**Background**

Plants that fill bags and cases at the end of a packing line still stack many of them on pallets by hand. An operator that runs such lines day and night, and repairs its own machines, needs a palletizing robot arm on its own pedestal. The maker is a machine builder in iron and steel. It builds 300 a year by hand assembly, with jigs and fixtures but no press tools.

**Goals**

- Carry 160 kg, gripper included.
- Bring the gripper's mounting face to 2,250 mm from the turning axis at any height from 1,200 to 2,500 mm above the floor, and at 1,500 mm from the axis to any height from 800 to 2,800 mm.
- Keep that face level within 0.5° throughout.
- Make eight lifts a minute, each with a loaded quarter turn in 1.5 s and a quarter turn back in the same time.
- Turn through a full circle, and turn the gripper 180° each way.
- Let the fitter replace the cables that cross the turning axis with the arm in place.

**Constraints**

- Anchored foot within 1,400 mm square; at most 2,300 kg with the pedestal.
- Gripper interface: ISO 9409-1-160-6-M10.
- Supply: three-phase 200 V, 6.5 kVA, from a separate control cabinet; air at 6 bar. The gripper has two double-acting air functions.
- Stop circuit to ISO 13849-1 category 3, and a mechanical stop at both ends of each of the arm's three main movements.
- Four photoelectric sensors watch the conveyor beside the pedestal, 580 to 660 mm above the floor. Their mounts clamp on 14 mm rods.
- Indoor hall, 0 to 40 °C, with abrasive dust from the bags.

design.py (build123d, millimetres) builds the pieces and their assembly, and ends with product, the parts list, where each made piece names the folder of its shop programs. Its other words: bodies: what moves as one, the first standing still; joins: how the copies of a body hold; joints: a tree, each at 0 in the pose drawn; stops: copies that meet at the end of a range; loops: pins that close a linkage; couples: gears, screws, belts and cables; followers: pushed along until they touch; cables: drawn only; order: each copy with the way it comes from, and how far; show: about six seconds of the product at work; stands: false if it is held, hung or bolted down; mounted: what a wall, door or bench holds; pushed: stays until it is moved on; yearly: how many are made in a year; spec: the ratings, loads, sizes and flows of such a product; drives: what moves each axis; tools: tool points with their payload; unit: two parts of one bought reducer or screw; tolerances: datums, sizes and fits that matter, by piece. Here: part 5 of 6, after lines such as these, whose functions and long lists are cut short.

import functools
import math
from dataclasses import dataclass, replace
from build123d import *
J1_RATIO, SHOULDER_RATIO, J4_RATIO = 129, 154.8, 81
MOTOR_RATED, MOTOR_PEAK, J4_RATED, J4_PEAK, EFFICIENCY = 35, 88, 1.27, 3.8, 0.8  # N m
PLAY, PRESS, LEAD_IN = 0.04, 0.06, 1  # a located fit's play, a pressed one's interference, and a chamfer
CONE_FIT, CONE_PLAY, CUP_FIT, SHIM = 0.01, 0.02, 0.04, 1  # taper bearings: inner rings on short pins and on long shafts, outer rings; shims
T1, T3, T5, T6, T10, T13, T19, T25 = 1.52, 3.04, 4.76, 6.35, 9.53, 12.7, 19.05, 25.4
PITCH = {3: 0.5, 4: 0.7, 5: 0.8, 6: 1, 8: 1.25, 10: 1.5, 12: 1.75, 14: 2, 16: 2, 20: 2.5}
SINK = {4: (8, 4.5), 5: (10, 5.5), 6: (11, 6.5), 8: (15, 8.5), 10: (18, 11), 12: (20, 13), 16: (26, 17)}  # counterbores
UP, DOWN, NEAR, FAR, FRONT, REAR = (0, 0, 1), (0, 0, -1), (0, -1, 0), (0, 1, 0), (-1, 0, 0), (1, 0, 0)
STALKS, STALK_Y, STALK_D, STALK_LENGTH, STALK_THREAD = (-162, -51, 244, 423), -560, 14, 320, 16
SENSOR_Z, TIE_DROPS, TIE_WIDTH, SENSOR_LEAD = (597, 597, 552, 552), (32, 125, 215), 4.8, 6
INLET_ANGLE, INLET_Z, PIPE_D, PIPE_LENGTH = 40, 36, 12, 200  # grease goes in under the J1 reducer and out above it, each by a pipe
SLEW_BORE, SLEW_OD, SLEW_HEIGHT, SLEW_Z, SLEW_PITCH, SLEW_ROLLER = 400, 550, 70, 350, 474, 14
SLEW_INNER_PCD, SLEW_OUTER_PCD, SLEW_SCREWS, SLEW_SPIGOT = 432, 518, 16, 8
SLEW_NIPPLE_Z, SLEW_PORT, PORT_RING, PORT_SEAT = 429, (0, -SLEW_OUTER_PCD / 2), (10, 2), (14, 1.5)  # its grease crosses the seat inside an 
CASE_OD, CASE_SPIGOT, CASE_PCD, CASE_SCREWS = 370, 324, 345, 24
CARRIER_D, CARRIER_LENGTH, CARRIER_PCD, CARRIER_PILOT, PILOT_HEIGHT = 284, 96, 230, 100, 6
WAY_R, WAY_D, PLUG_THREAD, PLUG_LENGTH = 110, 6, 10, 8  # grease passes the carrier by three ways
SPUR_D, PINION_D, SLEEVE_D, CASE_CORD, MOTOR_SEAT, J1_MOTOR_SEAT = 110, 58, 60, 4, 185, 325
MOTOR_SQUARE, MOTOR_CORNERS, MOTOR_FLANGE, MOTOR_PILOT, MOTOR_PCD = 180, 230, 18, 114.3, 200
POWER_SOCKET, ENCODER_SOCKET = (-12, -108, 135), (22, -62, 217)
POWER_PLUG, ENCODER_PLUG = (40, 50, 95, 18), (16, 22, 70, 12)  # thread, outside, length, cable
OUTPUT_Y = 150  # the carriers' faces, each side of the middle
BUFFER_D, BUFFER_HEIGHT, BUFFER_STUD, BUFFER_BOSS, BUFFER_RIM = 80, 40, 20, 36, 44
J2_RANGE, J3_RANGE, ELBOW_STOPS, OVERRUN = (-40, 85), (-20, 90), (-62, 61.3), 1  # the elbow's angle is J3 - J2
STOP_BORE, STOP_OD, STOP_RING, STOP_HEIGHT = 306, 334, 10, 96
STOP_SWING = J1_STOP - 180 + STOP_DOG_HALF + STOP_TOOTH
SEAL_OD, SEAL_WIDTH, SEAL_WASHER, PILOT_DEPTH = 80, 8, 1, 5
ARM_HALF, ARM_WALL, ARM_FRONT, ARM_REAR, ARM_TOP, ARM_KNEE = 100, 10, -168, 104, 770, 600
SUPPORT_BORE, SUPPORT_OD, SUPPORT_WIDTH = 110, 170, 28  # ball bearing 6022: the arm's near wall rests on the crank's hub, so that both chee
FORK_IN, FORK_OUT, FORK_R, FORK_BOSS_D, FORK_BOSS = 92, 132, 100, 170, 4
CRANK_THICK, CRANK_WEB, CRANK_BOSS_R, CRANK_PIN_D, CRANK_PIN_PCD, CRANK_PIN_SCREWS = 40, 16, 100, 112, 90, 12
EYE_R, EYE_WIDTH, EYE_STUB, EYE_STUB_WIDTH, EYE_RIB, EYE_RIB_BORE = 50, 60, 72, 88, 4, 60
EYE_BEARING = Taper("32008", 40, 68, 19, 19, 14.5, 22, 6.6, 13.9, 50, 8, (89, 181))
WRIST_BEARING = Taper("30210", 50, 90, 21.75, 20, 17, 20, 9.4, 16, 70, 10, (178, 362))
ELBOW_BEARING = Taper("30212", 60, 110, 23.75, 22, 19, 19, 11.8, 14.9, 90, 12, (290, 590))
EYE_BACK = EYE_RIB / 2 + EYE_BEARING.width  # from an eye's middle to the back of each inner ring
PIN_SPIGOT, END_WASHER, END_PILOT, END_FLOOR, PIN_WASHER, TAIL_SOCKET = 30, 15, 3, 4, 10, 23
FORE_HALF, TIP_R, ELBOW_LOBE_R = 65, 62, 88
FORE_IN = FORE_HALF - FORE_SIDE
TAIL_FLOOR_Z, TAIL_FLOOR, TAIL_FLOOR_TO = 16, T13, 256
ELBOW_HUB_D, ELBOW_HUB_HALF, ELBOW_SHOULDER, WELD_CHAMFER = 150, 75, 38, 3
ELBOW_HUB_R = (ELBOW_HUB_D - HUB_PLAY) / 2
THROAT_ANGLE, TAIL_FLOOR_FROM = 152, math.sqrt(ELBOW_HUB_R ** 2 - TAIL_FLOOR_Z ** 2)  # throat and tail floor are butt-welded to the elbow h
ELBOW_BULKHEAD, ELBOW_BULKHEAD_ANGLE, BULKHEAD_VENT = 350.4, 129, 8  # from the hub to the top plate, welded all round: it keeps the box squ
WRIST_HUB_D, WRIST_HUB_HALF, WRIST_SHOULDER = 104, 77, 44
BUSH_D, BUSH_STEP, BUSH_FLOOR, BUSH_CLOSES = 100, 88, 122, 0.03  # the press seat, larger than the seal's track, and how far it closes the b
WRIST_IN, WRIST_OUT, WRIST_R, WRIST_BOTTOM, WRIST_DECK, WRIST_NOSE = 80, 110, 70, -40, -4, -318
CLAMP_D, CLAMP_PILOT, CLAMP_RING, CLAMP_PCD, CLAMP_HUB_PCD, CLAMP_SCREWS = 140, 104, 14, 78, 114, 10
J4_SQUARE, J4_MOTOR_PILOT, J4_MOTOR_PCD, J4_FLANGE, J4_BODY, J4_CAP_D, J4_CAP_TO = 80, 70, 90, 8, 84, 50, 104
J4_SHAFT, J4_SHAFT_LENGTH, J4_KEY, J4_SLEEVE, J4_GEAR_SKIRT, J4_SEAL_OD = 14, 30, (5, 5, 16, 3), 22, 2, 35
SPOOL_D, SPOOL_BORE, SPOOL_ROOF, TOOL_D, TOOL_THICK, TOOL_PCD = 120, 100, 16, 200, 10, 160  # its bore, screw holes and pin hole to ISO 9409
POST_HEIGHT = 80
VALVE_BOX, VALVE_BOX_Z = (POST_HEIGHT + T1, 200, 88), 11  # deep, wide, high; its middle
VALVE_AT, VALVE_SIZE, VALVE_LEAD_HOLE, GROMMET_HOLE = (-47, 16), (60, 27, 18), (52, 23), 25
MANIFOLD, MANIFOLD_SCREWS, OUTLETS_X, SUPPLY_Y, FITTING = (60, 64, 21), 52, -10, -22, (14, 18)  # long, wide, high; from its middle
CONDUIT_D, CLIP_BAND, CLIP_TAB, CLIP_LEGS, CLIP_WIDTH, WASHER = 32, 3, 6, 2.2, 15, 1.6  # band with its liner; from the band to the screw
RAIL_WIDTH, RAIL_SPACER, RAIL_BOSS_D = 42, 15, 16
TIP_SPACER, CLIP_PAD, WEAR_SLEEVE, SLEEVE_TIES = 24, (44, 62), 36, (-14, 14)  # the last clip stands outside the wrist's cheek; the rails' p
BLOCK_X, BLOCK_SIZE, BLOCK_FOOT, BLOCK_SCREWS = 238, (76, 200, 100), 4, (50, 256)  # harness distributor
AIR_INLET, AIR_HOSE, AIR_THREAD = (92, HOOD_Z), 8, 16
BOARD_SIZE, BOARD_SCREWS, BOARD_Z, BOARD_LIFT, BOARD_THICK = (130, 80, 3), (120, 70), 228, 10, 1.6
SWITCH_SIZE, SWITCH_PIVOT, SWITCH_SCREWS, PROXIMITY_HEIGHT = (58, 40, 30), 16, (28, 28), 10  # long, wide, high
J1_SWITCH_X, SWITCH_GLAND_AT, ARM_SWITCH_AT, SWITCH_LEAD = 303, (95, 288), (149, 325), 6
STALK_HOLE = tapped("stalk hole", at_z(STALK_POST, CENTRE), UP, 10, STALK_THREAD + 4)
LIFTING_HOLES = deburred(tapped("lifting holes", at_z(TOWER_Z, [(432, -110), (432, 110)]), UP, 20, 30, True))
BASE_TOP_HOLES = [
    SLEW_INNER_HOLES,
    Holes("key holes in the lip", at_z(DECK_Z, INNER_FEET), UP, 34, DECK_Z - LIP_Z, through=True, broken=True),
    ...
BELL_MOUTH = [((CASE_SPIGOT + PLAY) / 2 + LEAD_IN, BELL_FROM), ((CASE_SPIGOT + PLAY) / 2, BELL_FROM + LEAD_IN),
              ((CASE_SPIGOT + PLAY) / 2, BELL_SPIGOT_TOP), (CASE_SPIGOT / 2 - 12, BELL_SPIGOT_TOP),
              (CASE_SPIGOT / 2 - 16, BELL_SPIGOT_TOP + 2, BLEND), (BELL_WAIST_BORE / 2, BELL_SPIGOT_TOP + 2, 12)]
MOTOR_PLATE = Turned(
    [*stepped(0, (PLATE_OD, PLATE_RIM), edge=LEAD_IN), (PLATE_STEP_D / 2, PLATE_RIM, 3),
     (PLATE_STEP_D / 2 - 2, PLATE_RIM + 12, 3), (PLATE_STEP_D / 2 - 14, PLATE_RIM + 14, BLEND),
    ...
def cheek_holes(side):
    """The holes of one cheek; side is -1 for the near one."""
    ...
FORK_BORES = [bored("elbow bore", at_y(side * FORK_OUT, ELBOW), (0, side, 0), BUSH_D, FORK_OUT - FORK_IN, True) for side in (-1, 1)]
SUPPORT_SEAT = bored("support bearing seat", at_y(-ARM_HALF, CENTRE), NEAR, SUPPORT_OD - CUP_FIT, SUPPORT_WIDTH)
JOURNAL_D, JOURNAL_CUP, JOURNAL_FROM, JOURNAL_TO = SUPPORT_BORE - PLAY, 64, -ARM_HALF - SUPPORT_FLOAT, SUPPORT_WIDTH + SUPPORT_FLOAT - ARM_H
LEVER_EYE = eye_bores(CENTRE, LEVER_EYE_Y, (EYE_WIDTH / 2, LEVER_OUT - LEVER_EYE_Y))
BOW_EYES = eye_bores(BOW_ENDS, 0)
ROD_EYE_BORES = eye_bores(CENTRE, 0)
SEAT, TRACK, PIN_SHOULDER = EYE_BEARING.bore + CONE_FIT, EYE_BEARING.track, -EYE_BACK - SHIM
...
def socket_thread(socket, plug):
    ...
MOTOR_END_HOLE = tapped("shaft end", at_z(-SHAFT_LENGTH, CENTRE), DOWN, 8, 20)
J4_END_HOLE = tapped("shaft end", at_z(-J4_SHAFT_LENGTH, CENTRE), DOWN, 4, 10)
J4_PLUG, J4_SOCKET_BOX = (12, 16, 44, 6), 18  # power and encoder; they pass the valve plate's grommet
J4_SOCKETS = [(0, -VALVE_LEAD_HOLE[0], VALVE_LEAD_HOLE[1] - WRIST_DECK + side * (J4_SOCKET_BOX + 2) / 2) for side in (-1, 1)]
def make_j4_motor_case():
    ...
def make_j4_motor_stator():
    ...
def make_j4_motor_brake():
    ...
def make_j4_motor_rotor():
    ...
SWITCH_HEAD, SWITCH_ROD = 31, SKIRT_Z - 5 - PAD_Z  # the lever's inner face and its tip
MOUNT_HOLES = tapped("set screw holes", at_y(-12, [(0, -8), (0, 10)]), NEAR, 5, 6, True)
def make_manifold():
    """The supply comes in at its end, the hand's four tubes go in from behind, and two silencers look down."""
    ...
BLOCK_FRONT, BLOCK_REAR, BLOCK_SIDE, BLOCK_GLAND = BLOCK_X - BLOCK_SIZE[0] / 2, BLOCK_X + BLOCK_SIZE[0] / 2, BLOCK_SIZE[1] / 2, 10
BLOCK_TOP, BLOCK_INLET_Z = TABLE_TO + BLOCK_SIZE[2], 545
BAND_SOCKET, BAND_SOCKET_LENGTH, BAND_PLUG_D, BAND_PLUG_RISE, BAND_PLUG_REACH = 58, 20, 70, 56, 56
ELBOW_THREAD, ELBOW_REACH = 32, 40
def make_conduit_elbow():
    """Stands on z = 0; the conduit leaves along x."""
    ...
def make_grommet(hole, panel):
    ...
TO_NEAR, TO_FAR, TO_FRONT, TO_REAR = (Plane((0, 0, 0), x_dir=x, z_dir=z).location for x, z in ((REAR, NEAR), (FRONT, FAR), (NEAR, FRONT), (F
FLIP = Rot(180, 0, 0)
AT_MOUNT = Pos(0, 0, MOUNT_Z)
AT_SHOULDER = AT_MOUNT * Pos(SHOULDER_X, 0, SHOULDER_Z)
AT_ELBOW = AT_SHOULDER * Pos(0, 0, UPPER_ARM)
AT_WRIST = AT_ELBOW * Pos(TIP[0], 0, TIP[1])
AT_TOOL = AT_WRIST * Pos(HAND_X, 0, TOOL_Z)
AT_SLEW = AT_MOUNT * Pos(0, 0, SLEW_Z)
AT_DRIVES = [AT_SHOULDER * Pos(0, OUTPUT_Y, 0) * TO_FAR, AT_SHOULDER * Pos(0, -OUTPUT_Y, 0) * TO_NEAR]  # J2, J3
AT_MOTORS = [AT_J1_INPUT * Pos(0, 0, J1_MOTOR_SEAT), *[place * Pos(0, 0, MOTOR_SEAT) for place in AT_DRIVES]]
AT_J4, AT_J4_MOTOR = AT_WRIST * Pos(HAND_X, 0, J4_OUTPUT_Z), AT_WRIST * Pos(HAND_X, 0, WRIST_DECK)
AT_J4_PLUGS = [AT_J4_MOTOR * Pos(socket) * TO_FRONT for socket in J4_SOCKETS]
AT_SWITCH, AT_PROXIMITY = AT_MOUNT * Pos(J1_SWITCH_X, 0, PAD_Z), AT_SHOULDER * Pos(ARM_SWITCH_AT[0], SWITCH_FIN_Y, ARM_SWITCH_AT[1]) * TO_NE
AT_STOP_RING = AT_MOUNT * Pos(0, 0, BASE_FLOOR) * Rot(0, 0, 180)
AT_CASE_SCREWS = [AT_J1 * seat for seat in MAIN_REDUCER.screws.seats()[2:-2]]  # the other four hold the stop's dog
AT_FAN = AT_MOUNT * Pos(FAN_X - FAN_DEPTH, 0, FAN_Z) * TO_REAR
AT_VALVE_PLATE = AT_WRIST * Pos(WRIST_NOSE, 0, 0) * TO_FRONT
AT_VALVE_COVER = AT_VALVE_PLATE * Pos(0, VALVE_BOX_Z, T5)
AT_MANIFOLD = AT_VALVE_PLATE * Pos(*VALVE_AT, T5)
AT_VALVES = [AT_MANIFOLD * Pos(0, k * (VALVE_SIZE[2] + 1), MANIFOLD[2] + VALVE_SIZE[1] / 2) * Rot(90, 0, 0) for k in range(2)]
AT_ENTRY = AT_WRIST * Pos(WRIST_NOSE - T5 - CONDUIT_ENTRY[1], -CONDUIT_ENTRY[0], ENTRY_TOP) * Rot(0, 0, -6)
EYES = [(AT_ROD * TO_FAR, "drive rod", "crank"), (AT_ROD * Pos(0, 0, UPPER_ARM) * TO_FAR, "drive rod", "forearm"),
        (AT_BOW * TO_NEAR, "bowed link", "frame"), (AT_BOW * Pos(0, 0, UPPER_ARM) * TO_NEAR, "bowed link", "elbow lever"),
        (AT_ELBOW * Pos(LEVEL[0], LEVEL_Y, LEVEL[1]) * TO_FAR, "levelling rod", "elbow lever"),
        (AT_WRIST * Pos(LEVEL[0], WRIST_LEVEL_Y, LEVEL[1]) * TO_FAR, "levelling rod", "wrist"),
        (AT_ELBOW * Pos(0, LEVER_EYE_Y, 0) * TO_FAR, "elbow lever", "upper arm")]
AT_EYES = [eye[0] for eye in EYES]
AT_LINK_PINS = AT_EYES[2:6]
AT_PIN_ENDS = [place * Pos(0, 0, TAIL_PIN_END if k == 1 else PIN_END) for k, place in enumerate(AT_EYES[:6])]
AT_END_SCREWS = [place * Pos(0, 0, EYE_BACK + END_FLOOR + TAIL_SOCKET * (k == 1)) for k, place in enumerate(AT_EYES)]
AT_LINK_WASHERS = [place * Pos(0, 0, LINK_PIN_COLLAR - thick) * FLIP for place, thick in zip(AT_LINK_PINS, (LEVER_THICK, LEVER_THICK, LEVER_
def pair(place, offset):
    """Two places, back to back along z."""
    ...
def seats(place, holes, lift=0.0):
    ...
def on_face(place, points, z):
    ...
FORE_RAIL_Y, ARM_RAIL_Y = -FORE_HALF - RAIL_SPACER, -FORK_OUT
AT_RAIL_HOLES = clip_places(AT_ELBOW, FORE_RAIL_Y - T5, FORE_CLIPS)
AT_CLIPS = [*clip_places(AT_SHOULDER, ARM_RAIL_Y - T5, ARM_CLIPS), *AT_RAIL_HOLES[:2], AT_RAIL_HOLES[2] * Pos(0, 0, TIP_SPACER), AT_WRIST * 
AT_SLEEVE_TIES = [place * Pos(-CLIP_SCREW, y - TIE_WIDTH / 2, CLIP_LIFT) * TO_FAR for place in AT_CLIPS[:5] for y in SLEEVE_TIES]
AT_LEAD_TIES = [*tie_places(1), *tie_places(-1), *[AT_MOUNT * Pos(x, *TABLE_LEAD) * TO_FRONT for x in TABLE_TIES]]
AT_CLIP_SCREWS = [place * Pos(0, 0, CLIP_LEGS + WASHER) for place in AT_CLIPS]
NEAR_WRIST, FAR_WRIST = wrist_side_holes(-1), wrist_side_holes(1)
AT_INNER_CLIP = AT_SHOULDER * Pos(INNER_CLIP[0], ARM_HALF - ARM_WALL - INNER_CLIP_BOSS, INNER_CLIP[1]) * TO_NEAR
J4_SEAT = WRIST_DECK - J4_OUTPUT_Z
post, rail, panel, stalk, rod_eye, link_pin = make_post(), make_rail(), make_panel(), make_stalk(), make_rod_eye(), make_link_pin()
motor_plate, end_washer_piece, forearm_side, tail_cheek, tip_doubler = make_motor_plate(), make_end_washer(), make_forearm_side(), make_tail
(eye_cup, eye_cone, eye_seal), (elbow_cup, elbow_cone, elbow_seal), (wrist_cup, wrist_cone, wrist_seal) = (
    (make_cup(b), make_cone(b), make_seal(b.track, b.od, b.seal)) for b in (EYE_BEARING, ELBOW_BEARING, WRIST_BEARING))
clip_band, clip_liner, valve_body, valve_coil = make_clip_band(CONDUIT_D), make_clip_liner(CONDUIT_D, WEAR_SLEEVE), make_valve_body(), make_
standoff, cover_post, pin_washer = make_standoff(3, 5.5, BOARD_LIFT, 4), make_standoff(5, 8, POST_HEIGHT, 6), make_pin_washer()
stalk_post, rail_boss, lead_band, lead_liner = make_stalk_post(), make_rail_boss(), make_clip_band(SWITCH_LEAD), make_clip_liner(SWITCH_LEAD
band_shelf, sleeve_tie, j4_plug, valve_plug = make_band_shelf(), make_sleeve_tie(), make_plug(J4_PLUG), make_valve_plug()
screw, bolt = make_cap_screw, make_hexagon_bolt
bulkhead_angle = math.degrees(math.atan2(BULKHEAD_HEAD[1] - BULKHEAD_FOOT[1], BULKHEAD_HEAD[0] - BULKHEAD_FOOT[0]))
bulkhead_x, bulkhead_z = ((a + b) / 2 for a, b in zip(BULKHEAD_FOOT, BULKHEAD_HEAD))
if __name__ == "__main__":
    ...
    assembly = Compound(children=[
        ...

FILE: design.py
        *[seat * eye_cone for place in AT_EYES for seat in pair(place, EYE_RIB / 2)],  # Eye bearing cone
        *[seat * FLIP * eye_seal for place in AT_EYES for seat in pair(place, EYE_WIDTH / 2)],  # Eye seal
        *[place * link_pin for place in AT_LINK_PINS],  # Link pin
        *[seat * pin_washer for seat in AT_LINK_WASHERS],  # Link pin washer
        *[seat * Pos(0, 0, PIN_WASHER) * screw(16, 40) for seat in AT_LINK_WASHERS],  # Link pin screw, thread lock
        *[place * Pos(0, 0, EYE_BACK) * end_washer_piece for place in AT_EYES[:1] + AT_EYES[2:]],  # End washer
        *[place * make_washer(25, 35, SHIM) for place in AT_PIN_ENDS],  # Preload shim
        *[place * Pos(0, 0, PIN_SHOULDER) * make_washer(EYE_BEARING.bore, TRACK, SHIM) for place in AT_EYES[:6]],  # Side shim
        AT_EYES[6] * Pos(0, 0, -EYE_RIB / 2) * make_washer(EYE_BEARING.bore, TRACK, EYE_RIB),  # Lever shim pack-1
        *[place * screw(10, 25) for place in AT_END_SCREWS],  # End screw, thread lock

        *[AT_ELBOW * Pos(0, y, 0) * forearm_side for y in (-FORE_HALF, FORE_IN)],  # Forearm side
        AT_ELBOW * make_forearm_top(),  # Forearm top-1
        AT_ELBOW * make_forearm_belly(),  # Forearm belly-1
        AT_ELBOW * make_forearm_throat(),  # Forearm throat-1
        AT_ELBOW * Pos((TAIL_FLOOR_FROM + TAIL_FLOOR_TO) / 2, 0, TAIL_FLOOR_Z) * make_tail_floor(),  # Tail floor-1
        AT_ELBOW * Pos(bulkhead_x, 0, bulkhead_z) * Rot(0, -bulkhead_angle, 0) * make_tail_bulkhead(),  # Tail bulkhead-1
        AT_ELBOW * Rot(0, -ELBOW_BULKHEAD_ANGLE, 0) * Pos(ELBOW_HUB_R + ELBOW_BULKHEAD / 2, 0, -T5 / 2) * make_elbow_bulkhead(),  # Elbow bulkhead-1
        *[AT_ELBOW * Pos(0, y, 0) * tail_cheek for y in (-FORE_IN, FORE_IN - T25)],  # Tail cheek
        *[AT_ELBOW * Pos(0, y, 0) * tip_doubler for y in (-FORE_HALF - T13, FORE_HALF)],  # Tip doubler
        AT_ELBOW * TO_FAR * make_elbow_hub(),  # Elbow hub-1
        AT_WRIST * TO_FAR * make_wrist_hub(),  # Wrist hub-1
        AT_EYES[1] * make_tail_pin(),  # Tail pin-1
        *[place * screw(5, 16) for place in seats(AT_EYES[1], TAIL_PIN_HOLES)],  # Tail pin screw, thread lock
        AT_EYES[1] * Pos(0, 0, EYE_BACK) * make_tail_sleeve(),  # Tail sleeve-1
        *[seat * elbow_cup for seat in pair(AT_ELBOW * TO_FAR, ELBOW_SHOULDER)],  # Elbow bearing cup
        *[seat * elbow_cone for seat in pair(AT_ELBOW * TO_FAR, ELBOW_SHOULDER)],  # Elbow bearing cone
        *[seat * FLIP * elbow_seal for seat in pair(AT_ELBOW * TO_FAR, ELBOW_HUB_HALF)],  # Elbow seal
        AT_ELBOW * TO_NEAR * make_near_bush(),  # Near bush-1
        AT_ELBOW * TO_FAR * make_far_bush(),  # Far bush-1
        AT_ELBOW * TO_FAR * make_elbow_spacer(),  # Elbow spacer-1
        AT_ELBOW * TO_FAR * make_elbow_shaft(),  # Elbow shaft-1
        *[place * screw(6, 16) for place in seats(AT_ELBOW * TO_FAR, ELBOW_SHAFT_HOLES)],  # Elbow shaft screw, thread lock

        AT_WRIST * make_wrist_housing(),  # Wrist housing-1
        *[seat * wrist_cup for seat in pair(AT_WRIST * TO_FAR, WRIST_SHOULDER)],  # Wrist bearing cup
        *[seat * wrist_cone for seat in pair(AT_WRIST * TO_FAR, WRIST_SHOULDER)],  # Wrist bearing cone
        *[seat * FLIP * wrist_seal for seat in pair(AT_WRIST * TO_FAR, WRIST_HUB_HALF)],  # Wrist seal
        AT_WRIST * TO_FAR * make_wrist_shaft(),  # Wrist shaft-1
        AT_WRIST * TO_FAR * Pos(0, 0, -WRIST_OUT - T1) * make_cap_shim(),  # Cap shim-1
        *[place * screw(5, 16) for place in seats(AT_WRIST * TO_FAR, WRIST_SHAFT_HOLES)],  # Wrist shaft screw, thread lock
        AT_WRIST * TO_FAR * Pos(0, 0, WRIST_SHAFT_END) * make_washer(40, WRIST_BEARING.bore, SHIM),  # Wrist shim-1
        AT_WRIST * TO_FAR * make_clamp_hub(),  # Clamp hub-1
        *[place * screw(8, 40) for place in seats(AT_WRIST * TO_FAR, CLAMP_HUB_HOLES[0])],  # Clamp hub screw
        AT_WRIST * TO_FAR * Pos(0, 0, CLAMP_FACE - SINK[12][1]) * screw(12, 40),  # Wrist end screw, thread lock-1
        AT_WRIST * Pos(0, CLAMP_FACE, 0) * make_wrist_lever(),  # Wrist lever-1
        AT_WRIST * TO_FAR * make_clamp_ring(),  # Clamp ring-1
        *[place * screw(8, 45) for place in seats(AT_WRIST * TO_FAR, CLAMP_RING_HOLES)],  # Clamp screw
        AT_J4 * make_reducer_case(J4_REDUCER),  # J4 reducer case-1
        AT_J4 * make_reducer_carrier(J4_REDUCER, J4_CARRIER_THREADS),  # J4 reducer carrier-1
        AT_J4 * make_input_gear(J4_REDUCER, J4_SEAT, J4_SHAFT, J4_SHAFT_LENGTH, J4_KEY, 4, J4_GEAR_SKIRT),  # J4 input gear-1
        AT_J4 * Pos(0, 0, J4_REDUCER.groove[1]) * make_o_ring(J4_REDUCER.groove[0], J4_REDUCER.cord),  # J4 O-ring-1
        *[place * screw(6, 30) for place in seats(AT_J4, J4_REDUCER.screws)],  # J4 case screw
        AT_J4_MOTOR * Pos(0, 0, -3.5) * FLIP * make_seal(J4_SLEEVE, J4_SEAL_OD, 7),  # J4 seal-1
        AT_J4_MOTOR * make_j4_motor_case(),  # J4 motor case-1
        AT_J4_MOTOR * make_j4_motor_stator(),  # J4 motor stator-1
        AT_J4_MOTOR * make_j4_motor_brake(),  # J4 motor brake-1
        AT_J4_MOTOR * make_j4_motor_rotor(),  # J4 motor rotor-1
        AT_J4_MOTOR * key_seat(J4_SHAFT, J4_SHAFT_LENGTH, J4_KEY) * make_key(J4_KEY),  # J4 key-1
        *[place * make_washer(4.5, 7, SEAL_WASHER) for place in seats(AT_J4_MOTOR, J4_END_HOLE, 4)],  # J4 input gear seal
        *[place * screw(4, 12) for place in seats(AT_J4_MOTOR, J4_END_HOLE, 4 + SEAL_WASHER)],  # J4 input gear screw, thread lock
        *[place * screw(5, 16) for place in on_face(AT_J4_MOTOR, J4_MOTOR_RING, J4_FLANGE)],  # J4 motor screw
        *[place * j4_plug for place in AT_J4_PLUGS],  # J4 plug
        AT_TOOL * make_spool(),  # Tool spool-1
        *[place * FLIP * screw(10, 30) for place in on_face(AT_TOOL, J4_CARRIER_RING, SPOOL_LENGTH - SPOOL_ROOF)],  # Spool screw, thread lock
        AT_VALVE_PLATE * make_valve_plate(),  # Valve plate-1
        *[place * screw(6, 16) for place in seats(AT_WRIST, WRIST_NOSE_HOLES, T5)],  # Valve plate screw, thread lock
        AT_VALVE_PLATE * Pos(*VALVE_LEAD_HOLE, 0) * make_grommet(GROMMET_HOLE, T5),  # Lead grommet-1
        AT_MANIFOLD * make_manifold(),  # Valve manifold-1
        *[place * valve_body for place in AT_VALVES],  # Valve body
        *[place * valve_coil for place in AT_VALVES],  # Valve coil
        *[place * valve_plug for place in AT_VALVES],  # Valve plug
        *[place * screw(4, 25) for place in seats(AT_VALVE_PLATE, VALVE_HOLES, MANIFOLD[2])],  # Manifold screw, thread lock
        *[place * cover_post for place in seats(AT_VALVE_PLATE, POST_THREADS)],  # Cover post
        AT_VALVE_COVER * make_valve_cover(),  # Valve cover-1
        *[place * screw(5, 10) for place in seats(AT_VALVE_PLATE, POST_THREADS, VALVE_BOX[0])],  # Valve cover screw, thread lock
        AT_VALVE_PLATE * make_conduit_bracket(),  # Conduit bracket-1
        *[place * screw(5, 8) for place in seats(AT_VALVE_PLATE, ENTRY_THREADS, T3)],  # Conduit bracket screw, thread lock
        AT_ENTRY * make_conduit_elbow(),  # Conduit elbow-1
        AT_ENTRY * Pos(0, 0, -T3) * FLIP * make_nut(ELBOW_THREAD, 36, 5),  # Elbow lock nut-1

        AT_SHOULDER * Pos(0, ARM_RAIL_Y, 0) * TO_NEAR * make_arm_rail(),  # Arm rail-1
        AT_ELBOW * Pos(0, FORE_RAIL_Y, 0) * TO_NEAR * make_forearm_rail(),  # Forearm rail-1
        AT_WRIST * make_wrist_bracket(),  # Wrist bracket-1
        *[place * screw(6, 16) for place in seats(AT_WRIST, NEAR_WRIST[-1], T5)],  # Wrist bracket screw, thread lock
        AT_CLIPS[0] * Pos(0, 0, -T5) * FLIP * make_washer(6.4, 12, FORK_OUT - ARM_HALF),  # Arm rail spacer-1
        *[place * Pos(0, 0, -T5 - RAIL_SPACER) * rail_boss for place in AT_RAIL_HOLES],  # Rail boss
        AT_RAIL_HOLES[2] * make_washer(6.4, 18, TIP_SPACER),  # Tip clip spacer-1
        *[place * clip_band for place in (*AT_CLIPS, AT_INNER_CLIP)],  # Clip band
        *[place * clip_liner for place in (*AT_CLIPS, AT_INNER_CLIP)],  # Clip liner
        *[place * Pos(0, 0, CLIP_LEGS) * make_washer(6.4, 12, WASHER) for place in AT_CLIPS],  # Clip washer
        AT_CLIP_SCREWS[0] * screw(6, 50),  # Lower arm clip screw, thread lock-1
        AT_CLIP_SCREWS[1] * screw(6, 30),  # Upper arm clip screw, thread lock-1
        *[place * screw(6, 16) for place in AT_CLIP_SCREWS[2:4]],  # Forearm clip screw, thread lock
        AT_CLIP_SCREWS[4] * screw(6, 40),  # Tip clip screw, thread lock-1
        AT_CLIP_SCREWS[5] * screw(6, 10),  # Wrist clip screw, thread lock-1
        *[place * sleeve_tie for place in AT_SLEEVE_TIES],  # Sleeve tie
    ])


# ================================================================ the product
WHITE, GREY, ZINC, BRIGHT, BLACK = "#ebe9df paint", "#45484c paint", "zinc steel", "bright steel", "#17181a paint"
IRON, MILD, S355, SHEET, C45, ALLOY = "ductile iron", "mild steel S235", "structural steel S355", "steel DC01", "steel C45", "alloy steel 42CrMo4"
MADE = [
    (MILD, WHITE, ["Foot plate", "Post", "Rail", "Panel", "Top plate", "Stalk post"]),
    (IRON, WHITE, ["Base", "Turning frame", "Bell", "Motor plate", "Upper arm", "Crank", "Elbow lever", "Bowed link"]),
    (S355, WHITE, ["Forearm side", "Forearm top", "Forearm belly", "Forearm throat", "Tail floor", "Tail bulkhead", "Tail cheek",
                   "Tip doubler", "Elbow hub", "Wrist hub", "Rod eye", "Drive tube", "Levelling tube", "Rail boss"]),
    (S355, GREY, ["Wrist lever"]),
    (C45, GREY, ["Clamp hub"]),
    (MILD, WHITE, ["Base cover", "Pocket cover", "Connector plate", "Arm rail", "Forearm rail"]),
    (MILD, ZINC, ["J1 dog", "Rod dog", "Dog strap", "Fan bracket", "Valve plate", "Wrist bracket"]),
    (SHEET, ZINC, ["Valve cover"]),
    (SHEET, BRIGHT, ["Bell shim", "Cap shim"]),
    ("aluminium A356", GREY, ["Wrist housing"]),
    (ALLOY, "blackened steel", ["Link pin", "Crank pin", "Elbow shaft"]),
    (ALLOY, WHITE, ["Tail pin"]),
    (ALLOY, ZINC, ["Wrist shaft"]),
    (C45, ZINC, ["Stalk", "End washer", "Tail sleeve", "Near bush", "Far bush", "Clamp ring"]),
    (C45, "blackened steel", ["Link pin washer", "Elbow spacer"]),
    (C45, "nickel", ["Tool spool"]),
    ("FR4", "green plastic", ["Junction board"]),
    (IRON, "cast iron", ["Stop ring"]),
    (C45, ZINC, ["Stop dog"]),
    (MILD, WHITE, ["Hatch cover"]),
    (MILD, ZINC, ["Band shelf", "Conduit bracket"]),
    (S355, WHITE, ["Elbow bulkhead"]),
]
CAP_SCREWS = {
    "M3x6": ["Board screw"], "M4x25": ["Manifold screw, thread lock"], "M4x10": ["Socket screw"], "M4x12": ["J4 input gear screw, thread lock"],
    "M4x35": ["Fan screw"], "M5x6": ["Sensor mount screw"], "M5x8": ["Conduit bracket screw, thread lock"],
    "M5x10": ["Valve cover screw, thread lock", "Pocket cover screw", "Hatch cover screw"],
    "M5x16": ["Tail pin screw, thread lock", "Wrist shaft screw, thread lock", "J4 motor screw", "Proximity switch screw"],
    "M5x35": ["Switch screw"], "M6x10": ["Wrist clip screw, thread lock"], "M6x40": ["Tip clip screw, thread lock"],
    "M6x12": ["Base cover screw", "Lead clip screw, thread lock", "Fan bracket screw", "Distributor screw", "Harness clip screw"],
    "M6x16": ["Connector plate screw", "Elbow shaft screw, thread lock",
              "Valve plate screw, thread lock", "Wrist bracket screw, thread lock", "Forearm clip screw, thread lock"],
    "M6x25": ["Shelf screw, thread lock"], "M12x110": ["Stop dog screw"],
    "M6x30": ["J4 case screw", "Upper arm clip screw, thread lock"], "M6x35": ["Inner clip screw"], "M6x50": ["Lower arm clip screw, thread lock"],
    "M8x25": ["Input gear screw, thread lock"], "M8x40": ["Clamp hub screw"], "M8x45": ["Clamp screw"],
    "M10x25": ["End screw, thread lock"], "M10x30": ["Spool screw, thread lock"], "M10x50": ["Crank pin screw"],
    "M12x30": ["Bell screw", "Keeper screw, thread lock"], "M12x35": ["Motor screw"], "M12x40": ["Wrist end screw, thread lock"], "M12x45": ["J1 case screw"],
    "M12x60": ["Ring screw"], "M12x80": ["Inner ring screw", "Outer ring screw"], "M16x40": ["Link pin screw, thread lock"],
    "M16x55": ["J1 carrier screw"], "M16x110": ["Shoulder carrier screw, thread seal"], "M20x45": ["Foot screw"],
}
LARGE_MOTOR = "AC servo motor 5.5 kW, 200 V, 35 N m, 3000 rpm at most, with 24 V brake 54 N m, thermal protector and absolute encoder"
SMALL_MOTOR = "AC servo motor 400 W, 200 V, 1.27 N m, 6000 rpm at most, with 24 V brake 1.3 N m, thermal protector and absolute encoder"
J1_UNIT = f"cycloidal reducer size 450, ratio {J1_RATIO}, component type without main bearings"
SHOULDER_UNIT, J4_UNIT = (f"cycloidal reducer size {size}, ratio {ratio}, with its own main bearings" for size, ratio in ((450, SHOULDER_RATIO), (20, J4_RATIO)))
TURNTABLE = f"double-row crossed roller bearing {SLEW_BORE} x {SLEW_OD} x {SLEW_HEIGHT}, bolted, sealed, grease port in the outer ring's face"
SUPPORT = f"deep groove ball bearing 6022-2RS, {SUPPORT_BORE} x {SUPPORT_OD} x {SUPPORT_WIDTH}, sealed"
FAN, LIMIT_SWITCH = "axial fan 120 x 120 x 25, 24 V 5 W", "latching safety limit switch with rod lever and reset button, 2 NC with positive opening, 24 V"
SENSOR = "photoelectric sensor 24 V with its mount for a 14 mm rod"
VALVE = "pneumatic manifold with two solenoid valves 5/2, 24 V DC 3 W, with plugs, 8 mm push-in ports and silencers"
CONNECTOR = "heavy-duty connector, size 16, 4 x 80 A and 24 signal poles, bulkhead socket and keyed hood with three glands"
CLIP = f"conduit clip {CONDUIT_D} mm, steel, one M6 screw, with a split rubber wear sleeve {WEAR_SLEEVE} long"
HARNESS_CLIP, LEAD_CLIP = (f"conduit clip {d} mm, rubber-lined steel, one M6 screw" for d in (POWER_PLUG[3], SWITCH_LEAD))
EARTH_TERMINAL = "crimp ring terminal M8, yellow, 4-6 mm2"


def thread(male, d, pitch, start, end):
    return {"male": male, "d": d, "pitch": pitch, "from": [0, 0, start], "to": [0, 0, end]}


def unit(name, material, finish, grams, *threads):
    return {"bought": name, "material": material, "finish": finish, "grams": grams, **({"threads": list(threads)} if threads else {})}


def seal(shaft, outside, width, grams):
    return unit(f"rotary shaft seal {shaft} x {outside} x {width}, type A, nbr", "rubber", "black rubber", grams)


def bearing_pieces(place, b):
    name = f"taper roller bearing {b.name}, {b.bore} x {b.od} x {b.width}"
    rings = {f"{place} bearing {ring_name}": unit(name, "bearing steel 100Cr6", "ground steel", grams) for ring_name, grams in zip(("cup", "cone"), b.grams)}
    return {**rings, f"{place} seal": seal(b.track, b.od, b.seal, round(b.od * b.seal / 16))}


BOUGHT = {
    **{name: {"bought": f"ISO4762 {size}", "finish": "blackened steel"} for size, names in CAP_SCREWS.items() for name in names},
    "Lifting hole bolt": {"bought": "ISO4017 M20x45"}, "Lifting hole nut": {"bought": "ISO4032 M20"}, "J1 dog screw, thread lock": {"bought": "ISO4017 M6x35"},
    "Grease outlet plug": {"bought": "ISO4017 M6x8"},
    "Dog bolt, thread lock": {"bought": "ISO4017 M10x80"}, "Dog locking bolt": {"bought": "ISO4017 M10x20"},
    "Earth screw": {"bought": "ISO4017 M8x12"}, "Fan nut": {"bought": "ISO10511 M4"}, "Inner clip nut": {"bought": "ISO7040 M6"},
    "Dog lock nut": {"bought": "ISO4032 M10"}, "Clip washer": {"bought": "ISO7089 M6"},

    "Case O-ring": {"bought": f"ORING {MAIN_REDUCER.groove[0]}x{CASE_CORD}"}, "J4 O-ring": {"bought": f"ORING {J4_REDUCER.groove[0]}x{J4_REDUCER.cord}"},
    "Port O-ring": {"bought": f"ORING {PORT_RING[0]}x{PORT_RING[1]}"},
    "Standoff": unit("brass board spacer M3 x 10 with a 4 mm stud", "brass", "brass", 2.2,
                     thread(True, 3, 0.5, 0, -4), thread(False, 3, 0.5, BOARD_LIFT, BOARD_LIFT - 6)),
    "Cover post": unit("male-female hexagon standoff M5 x 80 + 6, 8 across flats, steel", "mild steel", ZINC,
                       34, thread(True, 5, 0.8, 0, -6), thread(False, 5, 0.8, POST_HEIGHT, POST_HEIGHT - 10)),
    "Arm rail spacer": unit("steel round spacer M6 x 32, plain, outside 12", "mild steel", ZINC, 20),
    "Tip clip spacer": unit("steel round spacer M6 x 24, plain, outside 18", "mild steel", ZINC, 42),
    "Keeper spacer": unit("steel round spacer M12 x 11, plain, outside 18", "mild steel", ZINC, 10),
    "Keeper washer": unit("large washer ISO 7093, 13 x 37 x 3", "mild steel", ZINC, 22),
    "Round locating pin": unit("locating pin DIN 6321 B 16 x 13, hardened", "steel", "ground steel", 30),
    "Diamond locating pin": unit("locating pin DIN 6321 C 16 x 13, flattened, hardened", "steel", "ground steel", 24),
    "Grease nipple": unit("grease nipple M6, DIN 71412 A, straight", ZINC, ZINC, 3.1, thread(True, 6, 1, 0, -5.5)),
    "Buffer": unit("solid polyurethane buffer 80 x 40 on a steel plate, stud M12 x 20, 1.2 kJ", "polyurethane", "black rubber", 380, thread(True, 12, 1.75, 0, -BUFFER_STUD)),
    "Taper plug": unit("taper screw plug DIN 906 M10 x 1", "steel", ZINC, 3.9, thread(True, PLUG_THREAD, 1, 0, -PLUG_LENGTH)),
    "Support bearing inner ring": unit(SUPPORT, "bearing steel 100Cr6", "ground steel", 950),
    "Support bearing outer ring": unit(SUPPORT, "bearing steel 100Cr6", "ground steel", 1050),
    **bearing_pieces("Eye", EYE_BEARING), **bearing_pieces("Elbow", ELBOW_BEARING), **bearing_pieces("Wrist", WRIST_BEARING),
    "Motor seal": seal(SLEEVE_D, SEAL_OD, SEAL_WIDTH, 39), "J4 seal": seal(J4_SLEEVE, J4_SEAL_OD, 7, 9),
    "Turntable inner ring": unit(TURNTABLE, "bearing steel 100Cr6", "ground steel", 27000),
    "Turntable outer ring": unit(TURNTABLE, "bearing steel 100Cr6", "ground steel", 28000),
    "J1 reducer case": unit(J1_UNIT, "steel", "blackened steel", 19000),
    "J1 reducer carrier": unit(J1_UNIT, "steel", BRIGHT, 45000, *J1_CARRIER_THREADS.threads()), "J1 input gear": unit(J1_UNIT, "steel", BRIGHT, 3800),
    "Shoulder reducer case": unit(SHOULDER_UNIT, "steel", WHITE, 19000),
    "Shoulder reducer carrier": unit(SHOULDER_UNIT, "steel", BRIGHT, 45000), "Shoulder input gear": unit(SHOULDER_UNIT, "steel", BRIGHT, 1000),
    "J4 reducer case": unit(J4_UNIT, "steel", "#55524e paint", 1550),
    "J4 reducer carrier": unit(J4_UNIT, "steel", BRIGHT, 2200, *J4_CARRIER_THREADS.threads()), "J4 input gear": unit(J4_UNIT, "steel", BRIGHT, 55),
    "Motor case": unit(LARGE_MOTOR, "aluminium", BLACK, 7000, socket_thread(POWER_SOCKET, POWER_PLUG)),
    "Motor stator": unit(LARGE_MOTOR, "electrical steel and copper", "copper", 12300),
    "Motor brake": unit(LARGE_MOTOR, "steel", ZINC, 3600),
    "Motor encoder": unit(LARGE_MOTOR, "aluminium", "#55585c paint", 400, socket_thread(ENCODER_SOCKET, ENCODER_PLUG)),
    "Motor rotor": unit(LARGE_MOTOR, "steel", BRIGHT, 8700, *MOTOR_END_HOLE.threads()),
    "J4 motor case": unit(SMALL_MOTOR, "aluminium", BLACK, 650,
                          *[{**thread(True, J4_PLUG[0], 1, 0, 0), "from": [x, y, z], "to": [x - J4_PLUG[0] / 2, y, z]} for x, y, z in J4_SOCKETS]),
    "J4 motor stator": unit(SMALL_MOTOR, "electrical steel and copper", "copper", 680),
    "J4 motor brake": unit(SMALL_MOTOR, "steel", ZINC, 360),
    "J4 plug": unit("round plug M12, keyed M for power and brake (5 poles and earth, 630 V 8 A) or A for the encoder", "brass", BLACK, 25, thread(False, J4_PLUG[0], 1, 0, J4_PLUG[0] / 2)),
    "J4 motor rotor": unit(SMALL_MOTOR, "steel", BRIGHT, 480, *J4_END_HOLE.threads()),
    "Motor key": unit("parallel key DIN6885 A 12 x 8 x 50, steel C45", C45, BRIGHT, 36), "J4 key": unit("parallel key DIN6885 A 5 x 5 x 16, steel C45", C45, BRIGHT, 3),
    "Power plug": unit("keyed round plug M40, 4 x 75 A continuous for 10 mm2, and 2 brake poles", "aluminium", BLACK, 330, thread(False, POWER_PLUG[0], 1.5, 0, POWER_PLUG[0] / 2)),
    "Encoder plug": unit("keyed round plug M16, 10 poles", "aluminium", BLACK, 50, thread(False, ENCODER_PLUG[0], 1.5, 0, ENCODER_PLUG[0] / 2)),
    "Fan frame": unit(FAN, "PBT", "black plastic", 100), "Fan rotor": unit(FAN, "PBT", "dark grey plastic", 70),
    "Fan guard": unit("wire finger guard for a 120 mm fan", "mild steel", ZINC, 34),
    "Limit switch": unit(LIMIT_SWITCH, "zinc", "#c9cdc6 paint", 240), "Switch lever": unit(LIMIT_SWITCH, "stainless steel", "stainless steel", 30),
    "Proximity switch": unit("inductive safety switch 58 x 40 x 10, PL d, 15 mm range, 24 V, two self-tested outputs, off when damped", "PBT", "black plastic", 90),
    "Sensor mount": unit(SENSOR, "zinc", ZINC, 150, *MOUNT_HOLES.threads()), "Sensor": unit(SENSOR, "PBT", "#241416 plastic", 40),
    "Cable tie": {**unit("cable tie 4.8 x 200, nylon, 220 N", "PA6", "#2fae6b plastic", 1), "flexible": True},
    **{name: {**unit("cable tie 4.8 x 200, nylon, 220 N", "PA6", "black plastic", 1), "flexible": True} for name in ("Lead tie", "Sleeve tie")},
    "Valve manifold": unit(VALVE, "aluminium", "aluminium", 230),
    "Valve body": unit(VALVE, "aluminium", "aluminium", 66), "Valve coil": unit(VALVE, "PA6 over copper", "black plastic", 45),
    "Valve plug": unit(VALVE, "PA6", "black plastic", 10),
    "Socket": unit(CONNECTOR, "aluminium", "#8d9394 paint", 330), "Hood": unit(CONNECTOR, "aluminium", "#8d9394 paint", 420),
    "Cable gland": unit("cable gland M12 x 1.5 for 3 to 6.5 mm", "brass", "nickel", 14, thread(True, 12, 1.5, 0, -8)),
    "Air inlet": unit("bulkhead push-in union M16 x 1, 8 mm tube, 10 bar", "brass", "nickel", 35, thread(True, AIR_THREAD, 1, 0, -T5 - 6)),
    "Air inlet nut": unit("hex lock nut M16x1, 19 across flats, 2.5 high", "brass", "nickel", 2.4, thread(False, AIR_THREAD, 1, 0, 2.5)),
    "Harness distributor": unit("harness junction box with an M58 socket, glands and terminal strips", "aluminium", "#2b2d2f paint", 1400,
                                {**thread(True, BAND_SOCKET, 2, 0, 0), "from": [BLOCK_X, BLOCK_SIDE, BLOCK_INLET_Z], "to": [BLOCK_X, BLOCK_SIDE + BAND_SOCKET_LENGTH, BLOCK_INLET_Z]}),
    "Band plug": unit("keyed angled round plug M58, 10 x 75 A for 10 mm2, 52 signal poles and an air coupling", "aluminium", BLACK, 620,
                      thread(False, BAND_SOCKET, 2, 0, BAND_SOCKET_LENGTH)),
    "Conduit elbow": unit("conduit elbow M32 for 32 mm conduit", "PA6", "black plastic", 70, thread(True, ELBOW_THREAD, 1.5, 0, -10)),
    "Elbow lock nut": unit("gland lock nut M32 x 1.5", "brass", "nickel", 14, thread(False, ELBOW_THREAD, 1.5, 0, 5)),
    "Clip band": unit(CLIP, ZINC, BLACK, 18.4), "Clip liner": unit(CLIP, "rubber", "black rubber", 9.6),
    "Harness clip band": unit(HARNESS_CLIP, ZINC, ZINC, 12), "Harness clip liner": unit(HARNESS_CLIP, "rubber", "black rubber", 2.8),
    "Lead clip band": unit(LEAD_CLIP, ZINC, ZINC, 7), "Lead clip liner": unit(LEAD_CLIP, "rubber", "black rubber", 1.1),
    "Harness seal": unit("split cable transit seal for a 56 mm hole, with strain relief for 18 cores, epdm", "rubber", "black rubber", 50),
    "Loop clamp": unit("flat-cable transit block 20 x 59, with strain relief, epdm", "rubber", "black rubber", 12),
    "Grease pipe": unit(f"grease nipple extension {PIPE_D} x {PIPE_LENGTH}, M10 x 1 male, M6 female", "steel", ZINC, 135,
                        thread(True, PLUG_THREAD, 1, 0, -PLUG_LENGTH), thread(False, 6, 1, PIPE_LENGTH, PIPE_LENGTH - 10)),
    "Lead grommet": unit("rubber grommet for a 25 mm hole, 25 x 17, 4.8 mm panel", "rubber", "black rubber", 3.5),
    "Earth terminal": unit(EARTH_TERMINAL, "copper, tinned", "tin", 2.19), "Earth terminal sleeve": unit(EARTH_TERMINAL, "pvc", "yellow plastic", 0.19),
    "Earth lock washer": unit("toothed lock washer DIN 6797 A 8.4", "spring steel", ZINC, 0.6),
    "Preload shim": unit("shim ring 25 x 35 x 1, steel, DIN 988", "steel", BRIGHT, 3.7),
    **{name: unit("shim ring 40 x 50 x 1, steel, DIN 988", "steel", BRIGHT, 5.5) for name in ("Wrist shim", "Side shim")},
    "Lever shim pack": unit("pack of shim rings 40 x 50, 4 thick in all, steel, DIN 988", "steel", BRIGHT, 22),
    "Input gear seal": unit("bonded seal M8, 8.7 x 14 x 1, nitrile", ZINC, ZINC, 0.55),
    "J4 input gear seal": unit("bonded seal M4, 4.5 x 7 x 1, nitrile", ZINC, ZINC, 0.15),
    "Grease plug ring": unit("flat sealing ring DIN 7603 6 x 10 x 1, copper, for M6", "copper", "copper", 0.4),
}
PIECES = {name: {"folder": name.lower().replace(" ", "_"), "material": material, "finish": finish} for material, finish, names in MADE for name in names}
PIECES["Upper arm"]["inside"] = "cast iron"
BOUGHT["Tail pin screw, thread lock"]["finish"] = WHITE
PIECES["Stalk"]["threads"] = [thread(True, 10, PITCH[10], -3, -STALK_THREAD)]
PIECES["Base"]["threads"] = LIFTING_HOLES.threads()
PIECES["Stalk post"]["threads"] = STALK_HOLE.threads()


def one(*names, number=1):
    return [f"{name}-{number}" for name in names]


def many(name, count, first=1):
    return [f"{name}-{k}" for k in range(first, first + count)]


def motor(number):
    """The standing parts of a large motor: 1 to 3 for J1 to J3."""
    return one("Motor case", "Motor stator", "Motor brake", "Motor encoder", number=number)


def end_parts(eye):
    """What closes the pin of an eye, counted from 0."""
    return [f"Preload shim-{eye + 1}"] * (eye < 6) + ["Tail sleeve-1" if eye == 1 else f"End washer-{max(eye, 1)}", f"End screw, thread lock-{eye + 1}"]


def eye_parts(link):
    """The cups, seals, cones and pin ends that move with a link."""
    parts = []
    for k, (_, housing, pin) in enumerate(EYES):
        if housing == link:
            parts += many("Eye bearing cup", 2, 2 * k + 1) + many("Eye seal", 2, 2 * k + 1)
        if pin == link:
            parts += many("Eye bearing cone", 2, 2 * k + 1) + end_parts(k) + [f"Side shim-{k + 1}" if k < 6 else "Lever shim pack-1"]
            parts += one("Link pin", "Link pin washer", "Link pin screw, thread lock", number=k - 1) if 2 <= k < 6 else []
    return parts


def clips(first, count):
    return [copy for name in ("Clip band", "Clip liner", "Clip washer") for copy in many(name, count, first)]


FOREARM_WELDMENT = [*many("Forearm side", 2), *one("Forearm top", "Forearm belly", "Forearm throat", "Tail floor", "Tail bulkhead", "Elbow bulkhead", "Elbow hub", "Wrist hub"),
                    *many("Tail cheek", 2), *many("Tip doubler", 2), *many("Rail boss", 3)]
BODIES = {
    "base": one("Base"),
    "frame": [*one("Turning frame", "Turntable outer ring", "Bell", "Bell shim", "Harness seal",
                   "J1 reducer case", "J1 dog", "Fan bracket", "Fan frame", "Fan guard", "Harness distributor", "Band plug"),
              *many("Outer ring screw", SLEW_SCREWS), *many("Bell screw", 12),
              *many("J1 case screw", len(AT_CASE_SCREWS)), *one("Stop dog", "Port O-ring"), *many("Stop dog screw", 4), *many("Shoulder reducer case", 2), *many("Case O-ring", 3),
              *many("Motor plate", 2), *many("Ring screw", 2 * CASE_SCREWS), *many("Motor seal", 3),
              *motor(1), *motor(2), *motor(3), *many("Motor screw", 12), *many("Power plug", 3),
              *many("Encoder plug", 3), *many("Grease nipple", 3, 2), *many("Grease plug ring", 3), *many("Grease outlet plug", 3), *many("Buffer", 5),
              *many("J1 dog screw, thread lock", 2), *many("Fan screw", 4), *many("Fan nut", 4), *many("Distributor screw", 4), *eye_parts("frame"),
              *one("Harness clip band", "Harness clip liner", "Harness clip screw", "Taper plug"), *many("Loop clamp", 2, 3), "Grease pipe-2",
              *many("Fan bracket screw", 2), *many("Lead tie", len(AT_LEAD_TIES))],
    "upper arm": [*one("Upper arm", "Shoulder reducer carrier", "Proximity switch", "Near bush", "Far bush", "Elbow spacer",
                       "Elbow shaft", "Arm rail", "Arm rail spacer", "Lower arm clip screw, thread lock", "Upper arm clip screw, thread lock"),
                  *many("Shoulder carrier screw, thread seal", 12), *many("Proximity switch screw", 2),
                  *many("Elbow shaft screw, thread lock", 6), *many("Elbow bearing cone", 2), *clips(1, 2), *many("Sleeve tie", 4), *eye_parts("upper arm"),
                  *one("Support bearing outer ring", "Inner clip screw", "Inner clip nut"), *one("Clip band", "Clip liner", number=7), *many("Buffer", 2, 6), "Taper plug-2",
                  *[copy for name in ("Lead clip band", "Lead clip liner", "Lead clip screw, thread lock") for copy in many(name, 2)]],
    "crank": [*one("Crank", "Crank pin", "Support bearing inner ring"), "Taper plug-3", "Shoulder reducer carrier-2", *many("Shoulder carrier screw, thread seal", 12, 13),
              *many("Crank pin screw", CRANK_PIN_SCREWS), *eye_parts("crank")],
    "drive rod": [*many("Rod eye", 2), *one("Drive tube", "Rod dog", "Dog strap", "Dog locking bolt", "Dog lock nut"),
                  *many("Dog bolt, thread lock", 4), *eye_parts("drive rod")],
    "forearm": [*FOREARM_WELDMENT, *one("Tail pin", "Forearm rail"), *many("Tail pin screw, thread lock", 4),
                *[copy for name in ("Elbow bearing cup", "Elbow seal", "Wrist bearing cup", "Wrist seal") for copy in many(name, 2)],
                *many("Forearm clip screw, thread lock", 2), *one("Tip clip spacer", "Tip clip screw, thread lock"), *clips(3, 3), *many("Sleeve tie", 6, 5), *eye_parts("forearm")],
    "bowed link": ["Bowed link-1", *eye_parts("bowed link")],
    "elbow lever": ["Elbow lever-1", *eye_parts("elbow lever")],
    "levelling rod": [*many("Rod eye", 2, 3), "Levelling tube-1", *eye_parts("levelling rod")],
    "wrist": [*one("Wrist housing", "Wrist shaft", "Wrist shim", "Cap shim", "Clamp hub", "Wrist end screw, thread lock", "Wrist lever", "Clamp ring",
                   "J4 reducer case", "J4 O-ring", "J4 seal", "J4 motor case", "J4 motor stator", "J4 motor brake", "Valve plate", "Lead grommet", "Valve manifold", "Valve cover",
                   "Conduit bracket", "Conduit elbow", "Elbow lock nut", "Wrist bracket", "Wrist clip screw, thread lock"), *many("Wrist bearing cone", 2),
              *many("Wrist shaft screw, thread lock", 4), *many("Clamp hub screw", CLAMP_SCREWS), *many("Clamp screw", CLAMP_SCREWS),
              *many("J4 case screw", 12), *many("J4 motor screw", 4), "Grease nipple-5", "Grease plug ring-4", "Grease outlet plug-4", *clips(6, 1), *eye_parts("wrist"),
              *[copy for name in ("Valve plate screw, thread lock", "Valve body", "Valve coil", "Valve plug", "Manifold screw, thread lock", "J4 plug",
                                  "Conduit bracket screw, thread lock", "Cover post", "Valve cover screw, thread lock", "Wrist bracket screw, thread lock")
                for copy in many(name, 2)]],
    "hand": [*one("Tool spool", "J4 reducer carrier"), *many("Spool screw, thread lock", 6)],
    "J1 rotor": [*one("Motor rotor", "Motor key", "Input gear seal", "Input gear screw, thread lock"), "J1 input gear-1"],
    "J2 rotor": [*one("Motor rotor", "Motor key", "Input gear seal", "Input gear screw, thread lock", number=2), "Shoulder input gear-1"],
    "J3 rotor": [*one("Motor rotor", "Motor key", "Input gear seal", "Input gear screw, thread lock", number=3), "Shoulder input gear-2"],
    "J4 rotor": one("J4 motor rotor", "J4 key", "J4 input gear seal", "J4 input gear screw, thread lock", "J4 input gear"),
    "fan": ["Fan rotor-1"],
    "switch lever": ["Switch lever-1"],
    "stop ring": ["Stop ring-1", *many("Buffer", 2, 8)],
}
RAIL_POSTS = [(1, 3), (3, 4), (4, 2), (2, 1)]  # the posts at the ends of each side
WELDS = [*[(upright, plate) for upright in many("Post", 4) for plate in one("Foot plate", "Top plate")],
         *[(piece, f"Post-{n}") for k, posts in enumerate(RAIL_POSTS, 1) for piece in (f"Rail-{k}", f"Rail-{k + 4}", f"Panel-{k}") for n in posts],
         *[seam for k in range(1, 5) for seam in ((f"Rail-{k}", "Foot plate-1"), (f"Rail-{k + 4}", "Top plate-1"),
                                                  (f"Panel-{k}", f"Rail-{k}"), (f"Panel-{k}", f"Rail-{k + 4}"))],
         *[(post, "Foot plate-1") for post in many("Stalk post", 4)], *[(boss, "Forearm side-1") for boss in many("Rail boss", 3)],
         *[(f"Rod eye-{k}", "Drive tube-1" if k < 3 else "Levelling tube-1") for k in range(1, 5)],
         *[(f"Forearm side-{k}", other) for k in (1, 2)
           for other in (*one("Forearm top", "Forearm belly", "Forearm throat", "Tail floor", "Elbow bulkhead", "Elbow hub", "Wrist hub"),
                         *one("Tail cheek", "Tip doubler", number=k))],
         *[(plate, "Elbow hub-1") for plate in one("Forearm throat", "Tail floor", "Elbow bulkhead")], ("Elbow bulkhead-1", "Forearm top-1"),
         *[(cheek, other) for cheek in many("Tail cheek", 2) for other in one("Tail bulkhead", "Tail floor")],
         *[(doubler, "Wrist hub-1") for doubler in many("Tip doubler", 2)], ("Forearm top-1", "Forearm belly-1"), ("Forearm belly-1", "Forearm throat-1")]
EYE_HOUSINGS = ["Rod eye-1", "Rod eye-2", "Bowed link-1", "Bowed link-1", "Rod eye-3", "Rod eye-4", "Elbow lever-1"]
EYE_PINS = ["Crank pin-1", "Tail pin-1", *many("Link pin", 4)]
PRESSED = [*[(copy, housing) for k, housing in enumerate(EYE_HOUSINGS) for name in ("Eye bearing cup", "Eye seal") for copy in many(name, 2, 2 * k + 1)],
           *[(copy, pin) for k, pin in enumerate(EYE_PINS) for copy in many("Eye bearing cone", 2, 2 * k + 1)],
           *[(copy, f"{place} hub-1") for place in ("Elbow", "Wrist") for name in ("bearing cup", "seal") for copy in many(f"{place} {name}", 2)],
           *zip(many("Motor seal", 3), ["Bell-1", *many("Motor plate", 2)]),
           ("J4 seal-1", "Wrist housing-1"), ("Harness seal-1", "Bell-1"), ("Near bush-1", "Upper arm-1"), ("Far bush-1", "Upper arm-1"),
           ("Support bearing outer ring-1", "Upper arm-1"), *zip(many("Loop clamp", 4), ["Base-1"] * 2 + ["Bell-1"] * 2),
           *[(pin, "Top plate-1") for pin in one("Round locating pin", "Diamond locating pin")]]
JOINS = [*[[*seam, "weld"] for seam in WELDS], *[[*fit, "press"] for fit in PRESSED], ["Lead grommet-1", "Valve plate-1", "snap"],
         *[[f"Cable tie-{k + 1}", f"Stalk-{k // len(TIE_DROPS) + 1}", "tie"] for k in range(4 * len(TIE_DROPS))],
         *[[f"Sleeve tie-{k + 1}", f"Clip liner-{k // len(SLEEVE_TIES) + 1}", "tie"] for k in range(len(AT_SLEEVE_TIES))]]


def spot(place, *offset):
    return [round(v, 3) for v in (place * Pos(*offset)).position]


def hinge(name, on, moves, place, axis=NEAR, **more):
    return {"name": name, "type": "hinge", "on": on, "moves": moves, "at": spot(place), "axis": axis, **more}


JOINTS = [
    hinge("J1", "base", "frame", AT_SLEW * Pos(0, 0, SLEW_HEIGHT / 2), UP, range=[-180, 180]),
    # The controller keeps J3 - J2 between -60 and 59 degrees, and the arm out of a zone round base and pedestal; "after" names one setting of the other axis
    # Behind it the proximity switch opens both channels of the stop as the rod passes beside it, and a degree later the elbow's buffers take over
    hinge("J2", "frame", "upper arm", AT_DRIVES[0], range=J2_RANGE, after={"J3": 21}),
    hinge("J3", "frame", "crank", AT_DRIVES[1], range=J3_RANGE, after={"J2": 35}),
    hinge("elbow", "upper arm", "forearm", AT_ELBOW),
    hinge("rod foot", "crank", "drive rod", AT_EYES[0]),
    hinge("link foot", "frame", "bowed link", AT_EYES[2]),
    hinge("lever", "upper arm", "elbow lever", AT_EYES[6]),
    hinge("lever tip", "elbow lever", "levelling rod", AT_EYES[4]),
    hinge("wrist pitch", "forearm", "wrist", AT_WRIST),
    hinge("J4", "wrist", "hand", AT_J4, UP, range=[-220, 220]),
    hinge("J1 rotor", "frame", "J1 rotor", AT_MOTORS[0], UP),
    hinge("J2 rotor", "frame", "J2 rotor", AT_MOTORS[1]),
    hinge("J3 rotor", "frame", "J3 rotor", AT_MOTORS[2]),
    hinge("J4 rotor", "wrist", "J4 rotor", AT_J4_MOTOR, UP),
    hinge("fan", "frame", "fan", AT_FAN, REAR),
    hinge("switch lever", "base", "switch lever", AT_SWITCH * Pos(SWITCH_HEAD, 0, SWITCH_PIVOT), REAR, range=[-75, 75]),
    hinge("stop ring", "base", "stop ring", AT_STOP_RING * Pos(0, 0, STOP_RING / 2), UP, range=[-STOP_SWING, STOP_SWING]),
]
GEARING = [("J1", -J1_RATIO, "J1 input gear-1", "J1 reducer carrier-1"), ("J2", SHOULDER_RATIO, "Shoulder input gear-1", "Shoulder reducer carrier-1"),
           ("J3", SHOULDER_RATIO, "Shoulder input gear-2", "Shoulder reducer carrier-2"), ("J4", J4_RATIO, "J4 input gear-1", "J4 reducer carrier-1")]


def drive(joint, by, rated, peak, ratio, speed, brake):
    return {"joint": joint, "by": by, "rated": round(rated * ratio * EFFICIENCY), "peak": round(peak * ratio * EFFICIENCY), "speed": speed, "brake": brake}


# With 160 kg in hand, weight asks 4,060 N m of J2 and 2,580 of J3 at most; the levelling links take the hand's moment to the frame.
DRIVES = [*[drive(f"J{k}", one("Motor stator", "Motor rotor", number=k), MOTOR_RATED, MOTOR_PEAK, ratio, speed, True)
            for k, ratio, speed in ((1, J1_RATIO, 139), (2, SHOULDER_RATIO, 110), (3, SHOULDER_RATIO, 116))],
          drive("J4", one("J4 motor stator", "J4 motor rotor"), J4_RATED, J4_PEAK, J4_RATIO, 400, True)]

# ---------------------------------------------------------------- fits that are held closer than their process's usual band
IN_LINE, ON_AXIS, ACROSS_SHOULDER = 0.03, 0.05, 0.15  # the cheeks take that up with about a tenth of the support bearing's static rating
ACROSS_EYE = 0.04  # of the bowed link's ground seats: with their centres of pressure 34 apart, two minutes of tilt
ACROSS_HUB = 0.08  # a hub's bearings lie 100 apart: a minute and a half of tilt
ON_CENTRES = 0.2  # of a link's far end: 0.1 in its length tilts the flange by a minute


def held(size, *fits, position=0):
    """Round fits, each a diameter and a point on its axis."""
    return [{"at": [round(v, 2) for v in at], "d": round(d, 3), "size": size, **({"position": position} if position else {})} for d, at in fits]


def drawing(features, *datums):
    return {"general": "ISO 2768-mK", "features": features, **({"datums": [[round(v, 2) for v in at] for at in datums]} if datums else {})}


def in_line(first, second, size="JS6", position=IN_LINE):
    """A pair of seats, the second true to the first: taper rollers bear two minutes of tilt."""
    (d, at), *_ = bores(first)
    return drawing(held(size, *bores(first)) + held(size, *bores(second), position=position), at + Vector(d / 2, 0, 0))


def bores(*patterns):
    return [(holes.d, Vector(p) - Vector(holes.out) * holes.depth / 2) for holes in patterns for p in holes.at]


def journals(profile, *diameters):
    return [(2 * r, (0, 0, (low + high) / 2)) for (r, low, *_), (other, high, *_) in zip(profile, profile[1:]) if r == other and 2 * r in diameters]


TOLERANCES = {
    "Base": drawing(held("js7", (SLEW_BORE - PLAY, (0, 0, SLEW_Z + SLEW_SPIGOT / 2))) + held("JS7", *bores(BASE_TOP_HOLES[-1]), position=ON_AXIS),
                    (SLEW_INNER_PCD / 2, 0, SLEW_Z), ((SLEW_BORE - PLAY) / 2, 0, SLEW_Z + SLEW_SPIGOT / 2)),
    "Turning frame": in_line(cheek_holes(1)[0], cheek_holes(-1)[0], "JS8", ACROSS_SHOULDER),
    "Upper arm": drawing(held("JS7", *bores(SUPPORT_SEAT), position=ACROSS_SHOULDER) + held("JS6", *bores(*FORK_BORES), position=ON_CENTRES),
                         (0, OUTPUT_Y, -CARRIER_PILOT * 3 / 4), (CARRIER_PILOT / 2, OUTPUT_Y - PILOT_HEIGHT / 2, 0)),
    "Crank": drawing(held("js7", (JOURNAL_D, (0, (JOURNAL_FROM + JOURNAL_TO) / 2, 0)), position=ON_AXIS),
                     (0, -OUTPUT_Y, -CARRIER_PILOT * 3 / 4), (CARRIER_PILOT / 2, PILOT_HEIGHT / 2 - OUTPUT_Y, 0)),
    "Bell": drawing(held("JS7", *journals(BELL_MOUTH, CASE_SPIGOT + PLAY))),
    "Motor plate": drawing(held("JS7", *journals(MOTOR_PLATE.inside, CASE_SPIGOT + PLAY, MOTOR_PILOT + PLAY))),
    **{name: in_line(*holes[:2]) for name, holes in (("Rod eye", ROD_EYE_BORES), ("Elbow lever", LEVER_EYE))},
    "Bowed link": in_line(*BOW_EYES[:2], position=ACROSS_EYE),
    **{name: in_line(*seats, position=ACROSS_HUB) for name, seats in (("Elbow hub", ELBOW_HUB_SEATS), ("Wrist hub", WRIST_HUB_SEATS))},
    **{name: drawing(held("js5", *journals(pin.finished, SEAT, ELBOW_SEAT, LEVER_SEAT, WRIST_SEAT, BUSH_D + PRESS))) for name, pin in (
        ("Link pin", LINK_PIN), ("Crank pin", CRANK_PIN), ("Tail pin", TAIL_PIN), ("Elbow shaft", ELBOW_SHAFT), ("Wrist shaft", WRIST_SHAFT),
        ("Near bush", NEAR_BUSH), ("Far bush", FAR_BUSH))},
}

# ---------------------------------------------------------------- cables
ORIGINS = {"base": AT_MOUNT, "frame": AT_MOUNT, "upper arm": AT_SHOULDER, "forearm": AT_ELBOW, "wrist": AT_WRIST}


def on(body, *points):
    """Corners of a cable's way, from that link's own origin."""
    return [(body, ORIGINS[body].position + Vector(p)) for p in points]


def along(body, place, *heights):
    """Corners on the z axis of a plug, gland or clip."""
    return [(body, (place * Pos(0, 0, z)).position) for z in heights]


def stations(corners, radius=None):
    """Places and directions on a way from corner to corner, bent at each as widely as its neighbours and the radius allow."""
    runs = [b - a for (_, a), (_, b) in zip(corners, corners[1:])]
    ways = [run.normalized() for run in runs]
    turns = [0, *[math.tan(math.radians(a.get_angle(b)) / 2) for a, b in zip(ways, ways[1:])], 0]
    widest = [run.length / max(a + b, 1e-6) for run, a, b in zip(runs, turns, turns[1:])]
    found = [(*corners[0], ways[0])]
    for k, (body, corner) in enumerate(corners[1:-1], 1):
        leg = turns[k] * min(widest[k - 1], widest[k], radius or math.inf)
        found += [(body, corner - ways[k - 1] * leg, ways[k - 1]), (body, corner + ways[k] * leg, ways[k])]
    return found + [(*corners[-1], ways[-1])]


def laid(d, places, finish="black rubber"):
    kept = [a for a, b in zip(places, places[1:]) if (b[1] - a[1]).length > d / 3] + places[-1:]
    return {"d": d, "finish": finish, "through": [[body, [round(v, 1) for v in point], [round(v, 3) for v in way]] for body, point, way in kept]}


def cable(d, corners, radius=None, finish="black rubber"):
    return laid(d, stations(corners, radius), finish)

def hung(start, points, end):
    """Places on a free span through the points, between two places at which it is held."""
    line = [start[1], *[point for _, point in points], end[1]]
    return [(body, point, ((after - point).normalized() + (point - before).normalized()).normalized()) for (body, point), before, after in zip(points, line, line[2:])]
